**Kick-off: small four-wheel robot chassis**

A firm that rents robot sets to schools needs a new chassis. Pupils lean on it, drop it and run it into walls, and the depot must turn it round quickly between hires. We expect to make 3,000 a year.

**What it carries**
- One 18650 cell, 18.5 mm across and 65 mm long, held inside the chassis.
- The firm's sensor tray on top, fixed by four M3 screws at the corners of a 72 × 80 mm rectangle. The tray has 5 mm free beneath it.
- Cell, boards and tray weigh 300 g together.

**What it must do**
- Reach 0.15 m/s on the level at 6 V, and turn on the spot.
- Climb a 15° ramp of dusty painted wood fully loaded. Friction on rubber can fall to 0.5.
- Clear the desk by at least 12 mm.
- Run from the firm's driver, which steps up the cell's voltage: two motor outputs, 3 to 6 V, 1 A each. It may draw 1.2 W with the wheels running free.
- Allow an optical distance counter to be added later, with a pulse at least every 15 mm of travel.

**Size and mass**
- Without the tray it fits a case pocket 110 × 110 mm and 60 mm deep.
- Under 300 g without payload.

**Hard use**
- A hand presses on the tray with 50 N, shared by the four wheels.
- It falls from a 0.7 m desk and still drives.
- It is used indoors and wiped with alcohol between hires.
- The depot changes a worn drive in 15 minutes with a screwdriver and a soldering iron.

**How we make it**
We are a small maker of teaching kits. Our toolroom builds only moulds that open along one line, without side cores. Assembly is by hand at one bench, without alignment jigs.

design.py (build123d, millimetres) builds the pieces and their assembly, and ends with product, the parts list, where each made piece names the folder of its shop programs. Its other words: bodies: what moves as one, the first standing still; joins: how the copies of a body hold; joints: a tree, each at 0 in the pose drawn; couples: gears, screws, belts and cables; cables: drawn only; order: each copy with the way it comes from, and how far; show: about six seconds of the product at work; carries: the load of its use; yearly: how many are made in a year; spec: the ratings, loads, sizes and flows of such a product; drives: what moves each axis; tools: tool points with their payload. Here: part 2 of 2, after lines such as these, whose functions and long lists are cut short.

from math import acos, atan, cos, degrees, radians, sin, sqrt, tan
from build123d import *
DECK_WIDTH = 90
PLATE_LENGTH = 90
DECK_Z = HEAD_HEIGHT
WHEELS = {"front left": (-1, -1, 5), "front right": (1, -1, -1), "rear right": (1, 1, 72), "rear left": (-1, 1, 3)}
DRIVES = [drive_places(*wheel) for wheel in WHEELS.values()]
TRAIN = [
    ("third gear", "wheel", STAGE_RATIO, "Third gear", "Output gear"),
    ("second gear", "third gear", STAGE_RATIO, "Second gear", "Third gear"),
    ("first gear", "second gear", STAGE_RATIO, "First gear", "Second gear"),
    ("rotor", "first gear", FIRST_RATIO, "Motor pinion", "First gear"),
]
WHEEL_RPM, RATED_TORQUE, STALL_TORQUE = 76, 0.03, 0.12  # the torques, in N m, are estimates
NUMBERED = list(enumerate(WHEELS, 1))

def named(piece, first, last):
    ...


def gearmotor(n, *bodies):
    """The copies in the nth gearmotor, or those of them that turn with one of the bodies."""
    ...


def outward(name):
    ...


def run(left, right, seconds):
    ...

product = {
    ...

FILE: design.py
    "joins": [
        *[[f"Hub-{n}", f"Output shaft-{n}", "press"] for n, _ in NUMBERED],
        *[[f"Tyre-{n}", f"Hub-{n}", "press"] for n, _ in NUMBERED],
        # Each motor is clamped between its bracket's cradles and the plate, and shut in along its axle by the front rib and the lip
        # The cell holder's halves are shut in between the plates, with two standoffs through their ears
    ],
    # A positive turn drives the upright robot forward, toward -y
    "joints": [
        {"name": f"{name} {part}", "type": "hinge", "on": "frame", "moves": f"{name} {part}", "at": list(DRIVES[n - 1][part].position), "axis": [-1, 0, 0]}
        for n, name in NUMBERED for part in ("wheel", *[stage[0] for stage in TRAIN])
    ],
    "couples": [
        {"follows": f"{name} {part}", "drive": f"{name} {mate}", "ratio": -ratio, "between": [f"{pinion}-{n}", f"{wheel}-{n}"]}
        for n, name in NUMBERED for part, mate, ratio, pinion, wheel in TRAIN
    ],
    "drives": [
        {"joint": f"{name} wheel", "by": [f"Motor can-{n}", f"Rotor core-{n}"], "rated": RATED_TORQUE, "peak": STALL_TORQUE, "speed": 6 * WHEEL_RPM, "brake": False}
        for n, name in NUMBERED
    ],
    "tools": [{"on": "Deck-1", "at": [0, 0, DECK_Z], "payload_kg": 0.3}],
    # Supply: 3 to 6 V from the user's battery and dual H-bridge, one channel a side, 0.8 A each at stall.
    # Each motor takes 50 mA running free and 0.4 A stalled at its two solder tags, with 100 nF across them.
    # The kit ends at these tags: it has no leads, board, switch, fuse, brake or encoder. The user's sleeved leads reach the deck through the windows.
    "cables": [],
    # A wheel is pushed on flush with its shaft's end; the bracket's front rib takes the push, and its lip the pull. The deck comes off to change a motor.
    "order": [
        {"put": ["Motor plate-1"]},
        *[{"put": gearmotor(n), "from": [0, 0, 1], "travel": 20} for n, _ in NUMBERED],
        {"put": named("Motor bracket", 1, 4), "from": [0, 0, 1], "travel": 20},
        {"put": named("Bracket nut", 1, 8), "from": [0, 0, 1], "travel": 20},
        {"put": named("Bracket screw", 1, 8), "from": [0, 0, -1], "travel": 20},
        {"put": named("Standoff", 1, 4), "from": [0, 0, -1], "travel": 20},
        {"put": named("Standoff screw", 1, 4), "from": [0, 0, 1], "travel": 20},
        # The user's cell is laid in between the two halves
        {"put": ["Cell holder half-1"], "from": [0, 0, -1], "travel": 20},
        {"put": ["Cell holder half-2"], "from": [0, 0, -1], "travel": 20},
        {"put": ["Deck-1"], "from": [0, 0, -1], "travel": 20},
        {"put": named("Standoff screw", 5, 8), "from": [0, 0, -1], "travel": 20},
        *[step for n, name in NUMBERED for step in (
            {"group": f"{name} wheel", "steps": [{"put": [f"Hub-{n}"]}, {"put": [f"Tyre-{n}"], "from": outward(name), "travel": 25}]},
            {"put": [f"@{name} wheel"], "from": outward(name), "travel": 25},
        )],
    ],
    "show": [run(540, 540, 1.8), run(900, 180, 1.2), run(540, 540, 1.2), run(0, 0, 1.8)],
    "carries": [{"on": named("Tyre", 1, 4), "newtons": 5.6}],
    "spec": {
        "size": [DECK_WIDTH, PLATE_LENGTH, None],
        "grams": 270,
        "volts": 6,
        "watts": 1.2,  # four motors running free; 9.6 with all stalled
        # Each motor at stall, and a hand pressing the robot on its tyres with 50 N
        "loads": [
            *[{"joint": f"{name} wheel", "newton_metres": STALL_TORQUE} for name in WHEELS],
            *[{"on": tyre, "newtons": 12.5, "way": [0, 0, -1]} for tyre in named("Tyre", 1, 4)],
        ],
    },
}
